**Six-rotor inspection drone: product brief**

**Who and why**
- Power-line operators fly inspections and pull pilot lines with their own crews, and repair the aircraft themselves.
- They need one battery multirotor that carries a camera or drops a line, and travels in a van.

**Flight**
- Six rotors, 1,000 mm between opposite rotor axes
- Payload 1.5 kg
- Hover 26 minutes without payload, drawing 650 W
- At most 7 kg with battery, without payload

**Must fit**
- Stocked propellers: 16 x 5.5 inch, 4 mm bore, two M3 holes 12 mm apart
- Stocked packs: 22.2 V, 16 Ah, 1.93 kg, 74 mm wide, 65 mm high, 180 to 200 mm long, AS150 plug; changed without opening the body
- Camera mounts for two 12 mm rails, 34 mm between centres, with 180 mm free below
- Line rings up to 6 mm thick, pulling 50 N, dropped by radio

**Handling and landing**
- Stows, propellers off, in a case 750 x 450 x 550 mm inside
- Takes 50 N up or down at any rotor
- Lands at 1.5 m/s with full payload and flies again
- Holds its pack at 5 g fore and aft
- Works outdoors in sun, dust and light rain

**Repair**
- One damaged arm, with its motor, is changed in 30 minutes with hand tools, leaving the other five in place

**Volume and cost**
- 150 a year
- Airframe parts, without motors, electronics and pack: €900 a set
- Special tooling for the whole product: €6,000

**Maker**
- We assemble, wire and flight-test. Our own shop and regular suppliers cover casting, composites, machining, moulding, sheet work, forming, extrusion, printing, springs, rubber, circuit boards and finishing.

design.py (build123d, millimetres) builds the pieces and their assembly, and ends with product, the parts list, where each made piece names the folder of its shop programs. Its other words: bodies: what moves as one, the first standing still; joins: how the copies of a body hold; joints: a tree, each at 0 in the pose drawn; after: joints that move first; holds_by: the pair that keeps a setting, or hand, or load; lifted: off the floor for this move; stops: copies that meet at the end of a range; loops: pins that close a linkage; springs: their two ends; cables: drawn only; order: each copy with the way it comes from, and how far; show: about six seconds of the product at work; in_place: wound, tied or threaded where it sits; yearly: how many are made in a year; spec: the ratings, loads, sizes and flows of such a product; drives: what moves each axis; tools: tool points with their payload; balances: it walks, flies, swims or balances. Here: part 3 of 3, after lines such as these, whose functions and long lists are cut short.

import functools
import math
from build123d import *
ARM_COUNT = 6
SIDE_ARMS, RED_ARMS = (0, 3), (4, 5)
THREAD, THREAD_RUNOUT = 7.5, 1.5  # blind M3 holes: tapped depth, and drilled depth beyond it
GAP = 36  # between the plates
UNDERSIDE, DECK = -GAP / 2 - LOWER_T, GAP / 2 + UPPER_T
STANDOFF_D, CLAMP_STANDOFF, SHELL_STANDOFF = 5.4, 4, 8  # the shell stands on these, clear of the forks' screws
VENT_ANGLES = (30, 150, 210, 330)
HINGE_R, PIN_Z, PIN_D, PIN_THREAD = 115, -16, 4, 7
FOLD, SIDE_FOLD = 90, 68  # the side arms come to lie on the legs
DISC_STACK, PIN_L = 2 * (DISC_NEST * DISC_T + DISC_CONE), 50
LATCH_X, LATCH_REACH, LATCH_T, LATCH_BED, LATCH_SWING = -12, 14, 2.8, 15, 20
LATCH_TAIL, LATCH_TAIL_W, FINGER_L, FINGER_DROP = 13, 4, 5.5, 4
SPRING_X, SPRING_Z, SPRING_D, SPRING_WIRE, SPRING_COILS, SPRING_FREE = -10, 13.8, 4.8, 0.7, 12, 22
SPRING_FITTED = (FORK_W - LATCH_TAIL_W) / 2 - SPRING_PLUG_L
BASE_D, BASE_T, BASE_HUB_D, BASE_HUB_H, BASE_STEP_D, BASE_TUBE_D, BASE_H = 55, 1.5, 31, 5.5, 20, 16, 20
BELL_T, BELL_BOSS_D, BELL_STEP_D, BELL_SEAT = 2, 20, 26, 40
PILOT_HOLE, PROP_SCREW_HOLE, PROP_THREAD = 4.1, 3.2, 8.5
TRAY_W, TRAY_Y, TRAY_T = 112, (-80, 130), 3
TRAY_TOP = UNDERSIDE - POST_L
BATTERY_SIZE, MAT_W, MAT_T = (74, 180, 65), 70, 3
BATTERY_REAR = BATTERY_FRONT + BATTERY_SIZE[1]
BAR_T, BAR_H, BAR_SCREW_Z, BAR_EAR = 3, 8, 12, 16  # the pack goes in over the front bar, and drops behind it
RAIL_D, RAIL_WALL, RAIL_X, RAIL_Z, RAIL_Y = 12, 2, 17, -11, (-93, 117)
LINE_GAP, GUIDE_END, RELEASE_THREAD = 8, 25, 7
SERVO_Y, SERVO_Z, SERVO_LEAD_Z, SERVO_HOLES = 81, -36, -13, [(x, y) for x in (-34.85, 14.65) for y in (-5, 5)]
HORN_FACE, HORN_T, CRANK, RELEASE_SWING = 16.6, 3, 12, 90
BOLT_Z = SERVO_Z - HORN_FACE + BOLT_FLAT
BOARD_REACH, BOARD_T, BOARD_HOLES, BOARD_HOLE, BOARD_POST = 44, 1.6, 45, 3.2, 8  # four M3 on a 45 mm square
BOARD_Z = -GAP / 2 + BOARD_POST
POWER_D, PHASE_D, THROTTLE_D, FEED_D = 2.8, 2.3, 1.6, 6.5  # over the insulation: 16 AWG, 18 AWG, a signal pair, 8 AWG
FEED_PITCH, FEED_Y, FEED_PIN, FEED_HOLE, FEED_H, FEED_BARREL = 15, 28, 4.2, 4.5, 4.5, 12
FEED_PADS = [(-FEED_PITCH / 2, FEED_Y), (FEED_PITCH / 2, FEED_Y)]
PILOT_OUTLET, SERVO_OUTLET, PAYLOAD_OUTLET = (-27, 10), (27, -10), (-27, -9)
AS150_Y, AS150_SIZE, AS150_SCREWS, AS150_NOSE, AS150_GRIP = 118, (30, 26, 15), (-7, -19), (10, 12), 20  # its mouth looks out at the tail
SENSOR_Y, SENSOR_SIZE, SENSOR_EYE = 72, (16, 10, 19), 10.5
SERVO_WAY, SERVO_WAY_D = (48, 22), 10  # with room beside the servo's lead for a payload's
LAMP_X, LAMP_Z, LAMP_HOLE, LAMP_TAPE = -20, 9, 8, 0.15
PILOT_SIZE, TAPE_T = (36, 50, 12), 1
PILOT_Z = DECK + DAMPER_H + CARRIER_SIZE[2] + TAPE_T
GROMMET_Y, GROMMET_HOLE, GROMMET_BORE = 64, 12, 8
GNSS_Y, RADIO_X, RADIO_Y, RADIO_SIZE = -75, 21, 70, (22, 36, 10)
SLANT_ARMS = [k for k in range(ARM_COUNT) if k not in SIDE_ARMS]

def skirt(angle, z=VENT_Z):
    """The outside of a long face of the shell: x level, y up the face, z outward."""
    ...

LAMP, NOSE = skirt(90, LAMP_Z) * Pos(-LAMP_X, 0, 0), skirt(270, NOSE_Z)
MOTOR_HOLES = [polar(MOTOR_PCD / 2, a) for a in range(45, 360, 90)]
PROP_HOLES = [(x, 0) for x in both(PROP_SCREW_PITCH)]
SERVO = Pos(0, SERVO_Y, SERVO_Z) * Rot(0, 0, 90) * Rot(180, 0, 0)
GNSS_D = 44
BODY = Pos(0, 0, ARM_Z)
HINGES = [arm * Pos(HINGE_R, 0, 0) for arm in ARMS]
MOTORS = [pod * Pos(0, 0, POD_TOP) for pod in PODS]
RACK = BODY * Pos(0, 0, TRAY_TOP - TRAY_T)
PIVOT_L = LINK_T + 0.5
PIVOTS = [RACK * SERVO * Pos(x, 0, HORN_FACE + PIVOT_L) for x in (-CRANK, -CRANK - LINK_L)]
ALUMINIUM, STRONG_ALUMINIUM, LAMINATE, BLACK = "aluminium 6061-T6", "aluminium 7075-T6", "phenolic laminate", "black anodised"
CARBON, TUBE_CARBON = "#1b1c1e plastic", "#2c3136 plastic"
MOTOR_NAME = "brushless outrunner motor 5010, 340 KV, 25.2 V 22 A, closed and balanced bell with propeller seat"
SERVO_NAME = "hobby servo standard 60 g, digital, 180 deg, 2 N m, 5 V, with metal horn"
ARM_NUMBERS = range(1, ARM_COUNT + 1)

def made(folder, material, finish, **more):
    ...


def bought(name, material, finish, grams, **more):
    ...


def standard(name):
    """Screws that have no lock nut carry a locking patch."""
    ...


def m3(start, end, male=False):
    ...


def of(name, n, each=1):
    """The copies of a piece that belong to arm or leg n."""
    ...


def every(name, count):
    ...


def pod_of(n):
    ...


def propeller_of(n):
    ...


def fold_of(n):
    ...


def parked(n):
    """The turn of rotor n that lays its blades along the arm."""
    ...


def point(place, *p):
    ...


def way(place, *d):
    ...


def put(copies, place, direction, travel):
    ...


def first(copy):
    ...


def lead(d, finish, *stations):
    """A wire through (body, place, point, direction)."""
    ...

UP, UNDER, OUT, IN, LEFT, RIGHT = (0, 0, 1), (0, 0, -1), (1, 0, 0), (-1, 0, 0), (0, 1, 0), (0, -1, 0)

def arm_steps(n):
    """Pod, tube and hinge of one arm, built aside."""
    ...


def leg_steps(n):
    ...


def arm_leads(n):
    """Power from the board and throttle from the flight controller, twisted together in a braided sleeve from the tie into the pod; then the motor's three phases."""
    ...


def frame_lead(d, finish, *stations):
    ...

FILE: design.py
def body_leads():
    board_top, port_z, pilot_end, rack_z = BOARD_Z + BOARD_T, PILOT_Z + PILOT_SIZE[2] / 2, PILOT_SIZE[1] / 2 + 1.5, TRAY_TOP - TRAY_T
    pole_z, plug_end, bend, (way_x, way_y) = (AS150_SIZE[2] - GAP) / 2, AS150_Y + AS150_GRIP, 3 * FEED_D + 0.5, SERVO_WAY

    def through_deck(port, x, y):
        """From a socket at the flight controller's tail down through the grommet."""
        return [((port, pilot_end, port_z), LEFT), ((x, GROMMET_Y + y - 11, port_z + y), LEFT), ((x, GROMMET_Y + y, DECK + 2), UNDER), ((x, GROMMET_Y + y, DECK - 3), UNDER)]

    leads = []
    for (x, y), finish in zip(FEED_PADS, ("red rubber", "black rubber")):
        low = pole_z - 2 * bend
        leads.append(frame_lead(FEED_D, finish, ((x, BATTERY_REAR, low), LEFT), ((x, plug_end, low), LEFT), ((x, plug_end + bend, pole_z - bend), UP), ((x, plug_end, pole_z), RIGHT)))
        leads.append(frame_lead(FEED_D, finish, ((x, AS150_Y - AS150_SIZE[1], pole_z), RIGHT), ((x, SENSOR_Y, SENSOR_EYE - GAP / 2), (0, -1, 0.15)), ((x, y + FEED_BARREL, board_top + FEED_H), RIGHT)))
    leads += [
        frame_lead(3, "black plastic", *through_deck(-6, -1.3, -1.9), ((-3, 50, 6), RIGHT), ((-10, 22, 11), (-0.6, -1, 0.1)), ((*PILOT_OUTLET, board_top + 7), UNDER)),
        frame_lead(2, "black plastic", *through_deck(3, 1.5, -2.2), ((3, 50, 6), RIGHT), ((12, 8, 12), (0.4, -1, 0)), ((*SERVO_OUTLET, board_top + 7), UNDER)),
        lead(1.6, "black plastic", *[("frame", BODY, p, t) for p, t in through_deck(-11, -2.4, 1)], ("frame", BODY, (-8, 80, LAMP_Z), (-0.4, 1, 0)), *[("frame", BODY * LAMP, (0, 0, z), UP) for z in (-12, 0)]),
        frame_lead(1.6, "grey plastic", *through_deck(-2.5, -0.9, 2.4), ((-FEED_PITCH / 2, SENSOR_Y - 2, SENSOR_SIZE[2] - GAP / 2), UNDER)),
        frame_lead(1.8, "black plastic", ((0, -pilot_end, port_z), RIGHT), ((0, GNSS_Y + GNSS_D / 2, DECK + 7), RIGHT)),
    ]
    for x, finish in ((-1.1, "brown plastic"), (0, "red plastic"), (1.1, "orange plastic")):  # the servo's three cores
        leads.append(frame_lead(
            1, finish, *through_deck(7.5 + x, 1.9 + x, 1), ((14, GROMMET_Y + 1, 8 + x), (1, -0.2, 0)), ((40, 50, 8 + x), (0.6, -1, 0)),
            ((way_x, way_y - x, -GAP / 2 + 6), UNDER), ((way_x, way_y - x, rack_z - 6), UNDER), ((way_x - 8, way_y + 22, rack_z - 22 - x), (-0.5, 1, 0)),
            ((RAIL_X, SERVO_Y + 8, rack_z - 21 - x), (-0.7, 1, 0)), ((7, SERVO_Y + 15, rack_z + SERVO_LEAD_Z - 1.5 - x), (-1, 0, 0.5)), ((0, SERVO_Y + 10.1, rack_z + SERVO_LEAD_Z - x), RIGHT)))
    leads.append(frame_lead(  # their braided sleeve, where they run outside
        3.6, "black fabric", ((way_x, way_y, -GAP / 2 + 6), UNDER), ((way_x, way_y, rack_z - 6), UNDER), ((way_x - 8, way_y + 22, rack_z - 22), (-0.5, 1, 0)), ((RAIL_X, SERVO_Y + 8, rack_z - 21), (-0.7, 1, 0))))
    for side in (-1, 1):
        leads.append(frame_lead(1.4, "grey plastic", ((side * 13.5, pilot_end, port_z), LEFT), ((side * (RADIO_X - 6), RADIO_Y - RADIO_SIZE[1] / 2 - 1.5, DECK + 6), LEFT)))
    return leads


product = {
    "name": "Six-rotor inspection drone",
    "yearly": 150,
    "pieces": {
        "Lower plate": made("lower_plate", LAMINATE, CARBON),
        "Upper plate": made("upper_plate", ALUMINIUM, BLACK),
        "Shell": made("shell", "ASA", CARBON),
        "Nose panel": made("nose_panel", "ASA", CARBON),
        "Vent filter": made("vent_filter", "foam", "black foam"),
        "Canopy gasket": made("canopy_gasket", "foam", "black foam"),
        "Canopy": made("canopy", "ASA", "#101113 plastic"),
        "Canopy clamp": made("canopy_clamp", ALUMINIUM, BLACK),
        "Hinge fork": made("hinge_fork", ALUMINIUM, BLACK),
        "Friction bush": made("friction_bush", "phosphor bronze", "bronze"),
        "Latch": made("latch", STRONG_ALUMINIUM, BLACK),
        "Latch pin": made("latch_pin", "stainless steel 303", "stainless steel"),
        "Latch spring": made("latch_spring", "stainless steel 304", "stainless steel"),
        "Arm socket": made("arm_socket", ALUMINIUM, BLACK),
        "Arm tube": made("arm_tube", ALUMINIUM, BLACK),
        "Lead bush": made("lead_bush", "foam", "black foam"),
        "Black pod": made("pod", ALUMINIUM, BLACK),
        "Red pod": made("pod", ALUMINIUM, "red anodised"),
        "Pod cover": made("pod_cover", "aluminium 5052-H32", BLACK),
        "Thermal pad": made("thermal_pad", "silicone", "grey rubber"),
        "Lead guard": made("lead_guard", "PA12", "black plastic"),
        "Propeller cap": made("propeller_cap", ALUMINIUM, BLACK),
        "Leg bracket": made("leg_bracket", ALUMINIUM, BLACK),
        "Leg strut": made("leg_strut", STRONG_ALUMINIUM, BLACK),
        "Skid tee": made("skid_tee", "PA12", "black plastic"),
        "Skid": made("skid", STRONG_ALUMINIUM, BLACK),
        "Skid sleeve": made("skid_sleeve", "foam", "black foam"),
        "Tray post": made("tray_post", ALUMINIUM, BLACK),
        "Battery tray": made("battery_tray", LAMINATE, CARBON),
        "Battery mat": made("battery_mat", "foam", "black foam"),
        "Front bar": made("front_bar", ALUMINIUM, BLACK),
        "Bar pad": made("bar_pad", "foam", "black foam"),
        "Rear stop": made("rear_stop", "PA12", "black plastic"),
        "Rail hanger": made("rail_hanger", ALUMINIUM, BLACK),
        "Payload rail": made("payload_rail", LAMINATE, TUBE_CARBON),
        "Release bracket": made("release_bracket", ALUMINIUM, BLACK),
        "Guide bush": made("guide_bush", "acetal (POM)", "black plastic"),
        "Keeper bush": made("keeper_bush", "acetal (POM)", "black plastic"),
        "Release link": made("release_link", "aluminium 5052-H32", BLACK),
        "Release bolt": made("release_bolt", "stainless steel 303", "stainless steel"),
        "Power board": made("power_board", "FR4", "green"),
        "Controller carrier": made("controller_carrier", LAMINATE, CARBON),
        "Motor base": bought(MOTOR_NAME, "aluminium", BLACK, 26, threads=[m3((x, y, 0), (x, y, BASE_HUB_H)) for x, y in MOTOR_HOLES]),
        "Motor stator": bought(MOTOR_NAME, "copper on silicon steel", "copper", 78),
        "Motor magnet ring": bought(MOTOR_NAME, "steel and NdFeB", "blackened steel", 40),
        "Motor bell": bought(MOTOR_NAME, "aluminium and steel", BLACK, 34, threads=[m3((x, y, BELL_SEAT), (x, y, BELL_SEAT - PROP_THREAD)) for x, y in PROP_HOLES]),
        **{f"Propeller {hand}": bought(f"carbon propeller 16 x 5.5 inch, {hand}, balanced, 4 mm bore, two holes at 12 mm", "carbon fibre and epoxy", "#26282a plastic", 28) for hand in ("CCW", "CW")},
        "Speed controller": bought("brushless speed controller 6S 25.2 V 40 A, coated, with XT30 and MR30 sockets", "FR4 and aluminium", "blue plastic", 22),
        "Supply plug": bought("XT30 keyed cable plug, 30 A", "PA6 and brass", "yellow plastic", 1),
        "Phase plug": bought("MR30 keyed cable plug, three poles, 30 A", "PA6 and brass", "yellow plastic", 1.2),
        "Battery": bought("lithium polymer battery pack 6S 22.2 V 16000 mAh 15C, with protection board and thermistor", "lithium polymer", "#17181a plastic", 1930),
        "Battery strap": bought("hook-and-loop battery strap 20 x 350", "fabric", "black fabric", 6, flexible=True),
        "Battery socket": bought("AS150 two-pole socket 150 A, 7 mm contacts, in a holder with brass M3 inserts", "PA6 and brass", "black plastic", 22, threads=[m3((0, y, 0), (0, y, THREAD)) for y in AS150_SCREWS]),
        "Battery plug": bought("AS150 two-pole anti-spark plug 150 A, 7 mm contacts, polarised", "PA6 and brass", "black plastic", 18),
        "Feed terminal": bought("right-angle board terminal for 8 AWG, tinned, 150 A", "copper", "tin", 4),
        "Current sensor": bought("Hall current sensor 200 A, 5 V 0.05 W, for one lead through its eye", "PBT and ferrite", "blue plastic", 8),
        "Arm connector": bought("XT30UPB upright board socket with keyed plug, 30 A", "PA6 and brass", "yellow plastic", 2.5),
        "Loom tie": bought("cable tie 2.5 x 100, nylon, 80 N", "PA6", "black plastic", 0.2, flexible=True),
        "Flight controller": bought("flight controller 5 V 2 W with gyros, accelerometers and barometer", "PC and FR4", "#3a3d42 plastic", 34),
        "Satellite module": bought("GNSS receiver with compass, 5 V 0.5 W", "PC and FR4", "black plastic", 28),
        "Receiver": bought("radio control receiver 2.4 GHz, 5 V 0.3 W", "PC and FR4", "grey plastic", 10),
        "Telemetry radio": bought("telemetry radio 433 MHz, 5 V 0.5 W", "PC and FR4", "black plastic", 14),
        "Status lamp": bought("LED status lamp 5 V 0.5 W, self-adhesive", "PC", "white plastic", 2),
        "Servo case": bought(SERVO_NAME, "pa6, glass-filled", "black plastic", 58),
        "Servo output": bought(SERVO_NAME, "aluminium", "aluminium", 3, threads=[m3((-CRANK, 0, HORN_FACE), (-CRANK, 0, HORN_FACE - HORN_T))]),
        "Damper": bought("silicone damping ball 9 x 6 for 4 mm holes", "silicone", "blue rubber", 0.5, flexible=True),
        **{name: bought("rubber grommet for a 12 mm hole, 12 x 8, 1.5 mm panel", "rubber", "black rubber", 0.8, flexible=True) for name in ("Grommet", "Pod grommet")},
        "Plate grommet": bought("rubber grommet for a 10 mm hole, 10 x 7, 4 mm panel", "rubber", "black rubber", 0.6, flexible=True),
        "Tray grommet": bought("rubber grommet for a 10 mm hole, 10 x 7, 3 mm panel", "rubber", "black rubber", 0.6, flexible=True),
        "Skid plug": bought("rubber end plug for tube dia. 12 x 1.5", "rubber", "black rubber", 1.2),
        "Rail plug": bought("rubber end plug for tube dia. 12 x 2", "rubber", "black rubber", 1.2),
        "Board post": bought("hexagon standoff M3 x 8, female-female, aluminium", "aluminium 6061-T6", BLACK, 0.4, threads=[m3((0, 0, 0), (0, 0, BOARD_POST))]),

        **{name: bought(f"self-clinching standoff M3 x {length}, 5.4 mm barrel, through thread, steel", "steel", "zinc steel", length / 8, threads=[m3((0, 0, length), (0, 0, 0))])
           for name, length in (("Clamp standoff", CLAMP_STANDOFF), ("Shell standoff", SHELL_STANDOFF))},
        "Hinge pin": bought("shoulder screw 4 x 50, M3, 12.9, zinc flake", "alloy steel 42CrMo4", "zinc steel", 6.1, threads=[m3((0, 0, -PIN_L), (0, 0, -PIN_L - PIN_THREAD), True)]),
        "Hinge spring": bought("disc spring DIN 2093 A, 8 x 4.2 x 0.4, stack of two nests of four, 840 N, 3.6 high when free", "stainless spring steel 301", "stainless steel", 0.9),
        "Pivot sleeve": bought("spacer sleeve 4 x 3.1 x 2.5, brass", "brass C360", "brass", 0.1),
        "Stop screw": standard("ISO4026 M3x6"),
        "Root screw": standard("ISO4026 M3x10"),
        "Preload screw": standard("ISO4026 M6x5"),
        "Nose screw": standard("ISO7380 M2.5x5"),
        "Nose nut": standard("ISO4032 M2.5"),
        "Cover screw": standard("ISO7380 M2.5x6"),
        "Board screw": standard("ISO7380 M3x5"),
        **{name: standard("ISO7380 M3x6") for name in ("Link pivot", "Shell screw", "Motor screw", "Pod peg screw")},
        **{name: standard("ISO7380 M3x8") for name in ("Canopy screw", "Deck screw", "Tray screw", "Servo screw")},
        **{name: standard("ISO7380 M3x10") for name in ("Post screw", "Bar screw")},
        "Rear stop screw": standard("ISO7380 M3x12"),
        "Propeller screw": standard("ISO7380 M3x14"),
        "Leg screw": standard("ISO4762 M3x16"),  # property class 12.9
        "Tee screw": standard("ISO7380 M3x16"),
        "Leg bolt": standard("ISO7380 M3x30"),
        "Strut bolt": standard("ISO7380 M3x35"),
        **{name: standard("ISO10642 M3x8") for name in ("Release screw", "Board post screw")},
        **{name: standard("ISO10642 M3x10") for name in ("Fork screw", "Socket screw")},
        "Hanger screw": standard("ISO10642 M3x20"),
        **{name: standard("ISO4762 M3x12") for name in ("Pod pinch screw", "Leg pinch screw")},
        **{name: standard("ISO10511 M3") for name in ("Hinge nut", "Leg nut", "Tee nut", "Strut nut", "Rear stop nut")},
    },
    "bodies": {
        "frame": ["Lower plate-1"],
        **{f"arm {n}": [pod_of(n)] + [copy for name, each in (
            ("Arm socket", 1), ("Stop screw", 2), ("Root screw", 1), ("Arm tube", 1), ("Lead bush", 1), ("Pod grommet", 1), ("Pod pinch screw", 2), ("Pod peg screw", 1), ("Pod cover", 1), ("Cover screw", 3),
            ("Thermal pad", 1), ("Speed controller", 1), ("Supply plug", 1), ("Phase plug", 1), ("Lead guard", 1), ("Motor base", 1), ("Motor screw", 4), ("Motor stator", 1)) for copy in of(name, n, each)] for n in ARM_NUMBERS},
        **{f"rotor {n}": [propeller_of(n), f"Motor bell-{n}", f"Motor magnet ring-{n}", f"Propeller cap-{n}", *of("Propeller screw", n, 2)] for n in ARM_NUMBERS},
        **{f"latch {n}": [f"Latch-{n}"] for n in ARM_NUMBERS},
        "horn": ["Servo output-1", "Pivot sleeve-1", "Link pivot-1"],
        "link": ["Release link-1"],
        "bolt": ["Release bolt-1", "Pivot sleeve-2", "Link pivot-2"],
    },
    "joins": [
        *[join for n in ARM_NUMBERS for join in (
            [f"Latch pin-{n}", f"Hinge fork-{n}", "press"], [f"Arm tube-{n}", f"Arm socket-{n}", "glue"], [f"Arm tube-{n}", pod_of(n), "clamp"],  # the pod's pinch screws are drawn to 0.8 N m
            [f"Thermal pad-{n}", f"Pod cover-{n}", "glue"], [f"Speed controller-{n}", f"Thermal pad-{n}", "glue"],  # the pad is self-adhesive on both faces
            [f"Supply plug-{n}", f"Speed controller-{n}", "press"], [f"Phase plug-{n}", f"Speed controller-{n}", "press"],  # held by their spring contacts
            [f"Lead guard-{n}", pod_of(n), "glue"], [f"Arm connector-{n}", "Power board-1", "solder"], [f"Loom tie-{n}", "Upper plate-1", "tie"],
            [f"Lead bush-{n}", f"Arm tube-{n}", "press"], [f"Pod grommet-{n}", pod_of(n), "snap"])],
        *[join for n in (1, 2) for join in (
            [f"Leg strut-{n}", f"Leg bracket-{n}", "clamp"], [f"Leg strut-{n}", f"Skid tee-{n}", "clamp"], [f"Skid-{n}", f"Skid tee-{n}", "clamp"],  # the bracket's pinch screws are drawn to 0.9 N m
            *[[copy, f"Skid-{n}", "press"] for copy in of("Skid sleeve", n, 2) + of("Skid plug", n, 2)],
            *[[copy, f"Payload rail-{n}", "press"] for copy in of("Rail plug", n, 2)],
            *[[f"Payload rail-{n}", copy, "clamp"] for copy in every("Rail hanger", 2)],
            [f"Battery strap-{n}", "Battery-1", "tie"])],  # threaded through the tray's slots and shut by hook and loop
        *[[copy, plate, "snap"] for copy in every("Damper", 4) for plate in ("Upper plate-1", "Controller carrier-1")],
        ["Grommet-1", "Upper plate-1", "snap"], ["Plate grommet-1", "Lower plate-1", "snap"], ["Tray grommet-1", "Battery tray-1", "snap"],
        *[[copy, "Upper plate-1", "press"] for copy in every("Clamp standoff", 4) + every("Shell standoff", 4)],
        *[[copy, "Release bracket-1", "press"] for copy in ("Guide bush-1", "Keeper bush-1")],
        *[[copy, "Power board-1", "solder"] for copy in every("Feed terminal", 2)],
        # The next three lines are stuck with adhesive tape, and peel off for a change
        *[[copy, "Shell-1", "glue"] for copy in every("Vent filter", 4) + ["Canopy gasket-1", "Status lamp-1"]],
        *[[copy, "Upper plate-1", "glue"] for copy in ("Satellite module-1", "Receiver-1", "Telemetry radio-1")],
        ["Flight controller-1", "Controller carrier-1", "glue"], ["Battery mat-1", "Battery tray-1", "glue"], ["Bar pad-1", "Front bar-1", "glue"], ["Current sensor-1", "Lower plate-1", "glue"],
        ["Battery plug-1", "Battery socket-1", "press"],  # held by its spring contacts, and pulled by hand after each flight
    ],
    "joints": [
        *[joint for n, hinge, motor in zip(ARM_NUMBERS, HINGES, MOTORS) for joint in (
            {"name": f"latch {n}", "type": "hinge", "on": "frame", "moves": f"latch {n}", "at": point(hinge, LATCH_X, 0, LATCH_BED + LATCH_T / 2), "axis": UP, "range": [0, LATCH_SWING]},
            # The latch locks the arm spread. Unlatched, the friction bushes hold it wherever it is put, folded too.
            {"name": f"fold {n}", "type": "hinge", "on": "frame", "moves": f"arm {n}", "at": point(hinge, 0, 0, PIN_Z), "axis": way(hinge, *LEFT),
             "range": [0, fold_of(n)], "after": {f"latch {n}": LATCH_SWING}, "holds_by": [f"Latch-{n}", f"Arm socket-{n}"], "lifted": True},
            {"name": f"rotor {n}", "type": "hinge", "on": f"arm {n}", "moves": f"rotor {n}", "at": point(motor, 0, 0, BASE_H / 2), "axis": UP if n % 2 else UNDER})],
        {"name": "release", "type": "hinge", "on": "frame", "moves": "horn", "at": point(RACK * SERVO, 0, 0, 11), "axis": UP, "range": [0, RELEASE_SWING]},
        {"name": "link", "type": "hinge", "on": "horn", "moves": "link", "at": point(PIVOTS[0], 0, 0, -PIVOT_L / 2), "axis": UP},
        {"name": "bolt", "type": "slide", "on": "frame", "moves": "bolt", "at": point(RACK, 0, GUIDE_END - 6, BOLT_Z), "axis": LEFT},
    ],
    "loops": [{"between": ["link", "bolt"], "at": point(PIVOTS[1], 0, 0, -PIVOT_L / 2), "axis": UP}],
    "stops": [stop for n in ARM_NUMBERS for stop in (
        {"joint": f"latch {n}", "at": 0, "between": [f"Latch-{n}", f"Hinge fork-{n}"]},
        {"joint": f"latch {n}", "at": LATCH_SWING, "between": [f"Latch-{n}", f"Hinge fork-{n}"]},
        *[{"joint": f"fold {n}", "at": 0, "between": [copy, f"Hinge fork-{n}"]} for copy in of("Stop screw", n, 2)],
        {"joint": f"fold {n}", "at": SIDE_FOLD, "between": [pod_of(n), f"Skid tee-{SIDE_ARMS.index(n - 1) + 1}"]} if n - 1 in SIDE_ARMS else
        {"joint": f"fold {n}", "at": FOLD, "between": [f"Arm socket-{n}", f"Hinge fork-{n}"]})],
    "springs": [
        {"copy": f"Latch spring-{n}", "from": ["frame", point(hinge, LATCH_X + SPRING_X, -LATCH_TAIL_W / 2 - SPRING_FITTED, SPRING_Z)],
         "to": [f"latch {n}", point(hinge, LATCH_X + SPRING_X, -LATCH_TAIL_W / 2, SPRING_Z)]} for n, hinge in zip(ARM_NUMBERS, HINGES)],
    # 340 rpm/V gives 0.028 N m an ampere: 12 A steady, 20 A peak; 6,500 rpm at most.
    "drives": [
        *[{"joint": f"rotor {n}", "by": [f"Motor stator-{n}", f"Motor magnet ring-{n}"], "rated": 0.33, "peak": 0.55, "speed": 6500 * 6, "brake": False} for n in ARM_NUMBERS],
        {"joint": "release", "by": ["Servo case-1", "Servo output-1"], "rated": 0.65, "peak": 2, "speed": 375, "brake": False},
    ],
    "tools": [{"on": "Release bracket-1", "at": point(RACK, 0, 0, BOLT_Z), "payload_kg": 1.5}],
    "balances": True,
    # Rails and loads:
    #   22.2 V (25.2 full), from the 16 Ah 15C pack through the AS150 plug (150 A), the only isolator, and 8 AWG to the power board (140 A): 30 A in hover, 120 A at full thrust, 132 A at the motors' rating.
    #     Speed controllers 1 to 6, 40 A each: a 30 A fuse, an XT30 at each end and a twisted 16 AWG pair, 5 A in hover, 20 A peak. Three 18 AWG phases and an MR30 from each to its motor.
    #     Payload outlet: a 3 A fuse and a socket on the board; its lead follows the servo's down to the rails.
    #   5 V 3 A for the avionics (0.8 A), from a step-down converter behind a 1.5 A fuse: a three-core lead, with the voltage sense, to the flight controller.
    #   5 V 3 A for the release servo (3 A stalled), from a second converter that limits at 5 A, behind its own 2 A fuse: a pair to the servo rail, which shares only ground with the avionics.
    #     Flight controller PWM 1 to 6: a twisted pair to each speed controller. PWM 7: release servo. I2C: status lamp. ADC: current sensor, by which it limits the draw and corrects the compass.
    #     UART 1: satellite module and compass. UART 2: telemetry radio. SBUS: receiver.
    #   Stop: the transmitter disarms the motors, and a speed controller stops when its signal fails. The rotors have no brakes and no encoders.
    # Each twisted pair and multi-core lead but the servo's is drawn as one cable, and without its small plugs
    "cables": [*[cable for n in ARM_NUMBERS for cable in arm_leads(n)], *body_leads()],
    "order": [
        first("Lower plate-1"),
        put(every("Tray post", 4), BODY, UNDER, 20), put(every("Post screw", 4), BODY, UP, 15),
        put(every("Board post", 4), BODY, UP, 15), put(every("Board post screw", 4), BODY, UNDER, 15),
        {"group": "board", "steps": [first("Power board-1"), put(every("Arm connector", ARM_COUNT), BODY, UP, 10), put(every("Feed terminal", 2), BODY, UP, 20)]},
        put("@board", BODY, UP, 15), put(every("Board screw", 4), BODY, UP, 25), put("Plate grommet-1", BODY, UNDER, 10),
        put(["Battery socket-1", "Current sensor-1"], BODY, UP, 30), put(every("Socket screw", 2), BODY, UNDER, 15),
        *[step for n in ARM_NUMBERS for step in arm_steps(n)],  # the leads are drawn through before the pod is shut; the stop screws are trimmed from above, with the arm folded
        *[step for i, k in enumerate(SLANT_ARMS) for step in (put(f"@wing {k + 1}", BODY, UP, 50), put(of("Fork screw", i + 1, 4), BODY, UNDER, 15))],
        *[step for i, k in enumerate(SIDE_ARMS) for step in (put(f"@wing {k + 1}", BODY, UP, 50), *leg_steps(i + 1))],
        {"group": "deck", "steps": [
            first("Upper plate-1"), put(every("Clamp standoff", 4) + every("Shell standoff", 4), BODY, UNDER, 12),
            put("Grommet-1", BODY, UP, 10), put(every("Damper", 4), BODY, UP, 10), put("Controller carrier-1", BODY, UP, 10),
            put(["Flight controller-1", "Satellite module-1", "Receiver-1", "Telemetry radio-1"], BODY, UP, 20)]},
        put("@deck", BODY, UP, 20), put(every("Deck screw", 24), BODY, UP, 30), {"put": every("Loom tie", ARM_COUNT), "in_place": "tied"},
        {"group": "shell", "steps": [
            first("Shell-1"), *[put(f"Vent filter-{i + 1}", skirt(a), UNDER, 15) for i, a in enumerate(VENT_ANGLES)],
            put("Canopy gasket-1", BODY, UP, 10), put("Status lamp-1", LAMP, UP, 10),
            put("Nose panel-1", NOSE, UP, 10), put(every("Nose screw", 4), NOSE, UP, 10), put(every("Nose nut", 4), NOSE, UNDER, 10)]},
        put("@shell", BODY, UP, 70), put(every("Shell screw", 4), BODY, UP, 30),
        {"group": "release", "steps": [
            first("Release bracket-1"), put("Guide bush-1", BODY, LEFT, 25), put("Keeper bush-1", BODY, RIGHT, 10), put("Release bolt-1", BODY, LEFT, 40),
            put(["Servo case-1", "Servo output-1"], BODY, UNDER, 45), put(every("Servo screw", 4), BODY, UNDER, 25),
            put("Release link-1", BODY, UNDER, 15), put(every("Pivot sleeve", 2), BODY, UNDER, 15), put(every("Link pivot", 2), BODY, UNDER, 15)]},
        {"group": "rails", "steps": [
            first("Rail hanger-1"), put(every("Payload rail", 2), BODY, LEFT, 40), put("Rail hanger-2", BODY, LEFT, 20),
            put(every("Rail plug", 4)[0::2], BODY, RIGHT, 15), put(every("Rail plug", 4)[1::2], BODY, LEFT, 15)]},
        {"group": "rack", "steps": [
            first("Battery tray-1"), put("@rails", BODY, UNDER, 25), put(every("Hanger screw", 4), BODY, UP, 25), put("@release", BODY, UNDER, 30),
            put(every("Release screw", 2), BODY, UP, 15), put("Battery mat-1", BODY, UP, 10), put("Tray grommet-1", BODY, UP, 10),
            put("Rear stop-1", BODY, UP, 10), put(every("Rear stop screw", 2), BODY, UP, 30), put(every("Rear stop nut", 2), BODY, UNDER, 15)]},
        {"group": "bar", "steps": [first("Front bar-1"), put("Bar pad-1", BODY, LEFT, 10)]},
        put("@rack", BODY, UNDER, 30), put(every("Tray screw", 4), BODY, UNDER, 30), put("@bar", BODY, RIGHT, 60), put(every("Bar screw", 2), BODY, RIGHT, 60),
        put("Canopy-1", BODY, UP, 30), put(every("Canopy clamp", 2), BODY, UP, 15), put(every("Canopy screw", 4), BODY, UP, 25),
        put([propeller_of(n) for n in ARM_NUMBERS], BODY, UP, 20), put(every("Propeller cap", ARM_COUNT), BODY, UP, 10), put(every("Propeller screw", 12), BODY, UP, 20),
        {"put": ["Battery-1"], "path": [[0, 0, BAR_H - MAT_T + 1], [0, -240, 0]]}, {"put": every("Battery strap", 2), "in_place": "threaded"}, put("Battery plug-1", BODY, LEFT, 30),
    ],
    "show": [
        {"move": {f"rotor {n}": 720 for n in ARM_NUMBERS}, "seconds": 1.5, "steady": True},
        {"move": {"release": RELEASE_SWING, **{f"rotor {n}": 1440 for n in ARM_NUMBERS}}, "seconds": 1, "steady": True},
        {"move": {"release": 0, **{f"rotor {n}": 1800 + parked(n) for n in ARM_NUMBERS}}, "seconds": 1},
        {"move": {f"latch {n}": LATCH_SWING for n in ARM_NUMBERS}, "seconds": 0.4},
        {"move": {f"fold {n}": fold_of(n) for n in ARM_NUMBERS}, "seconds": 1.2},
        {"move": {f"fold {n}": 0 for n in ARM_NUMBERS}, "seconds": 1.2},
        {"move": {f"latch {n}": 0 for n in ARM_NUMBERS}, "seconds": 0.3},
    ],
    "spec": {
        "grams": 5500, "volts": 22.2, "watts": 650, "run_hours": 0.43,
        "loads": [
            {"on": "Propeller cap-2", "newtons": 27, "way": UP},  # full thrust of one rotor
            {"on": "Black pod-2", "newtons": 52, "way": UP}, {"on": "Black pod-2", "newtons": 52, "way": UNDER},  # 20 N m on the stop screws, and on the latch
            {"on": "Release bolt-1", "newtons": 50, "way": UNDER},  # pull of the line
            {"on": "Skid tee-1", "newtons": 900, "way": UP},  # touching down at 1.5 m/s with the full payload
            {"on": "Front bar-1", "newtons": 95, "way": RIGHT}, {"on": "Rear stop-1", "newtons": 95, "way": LEFT},  # the pack at 5 g
        ],
    },
}
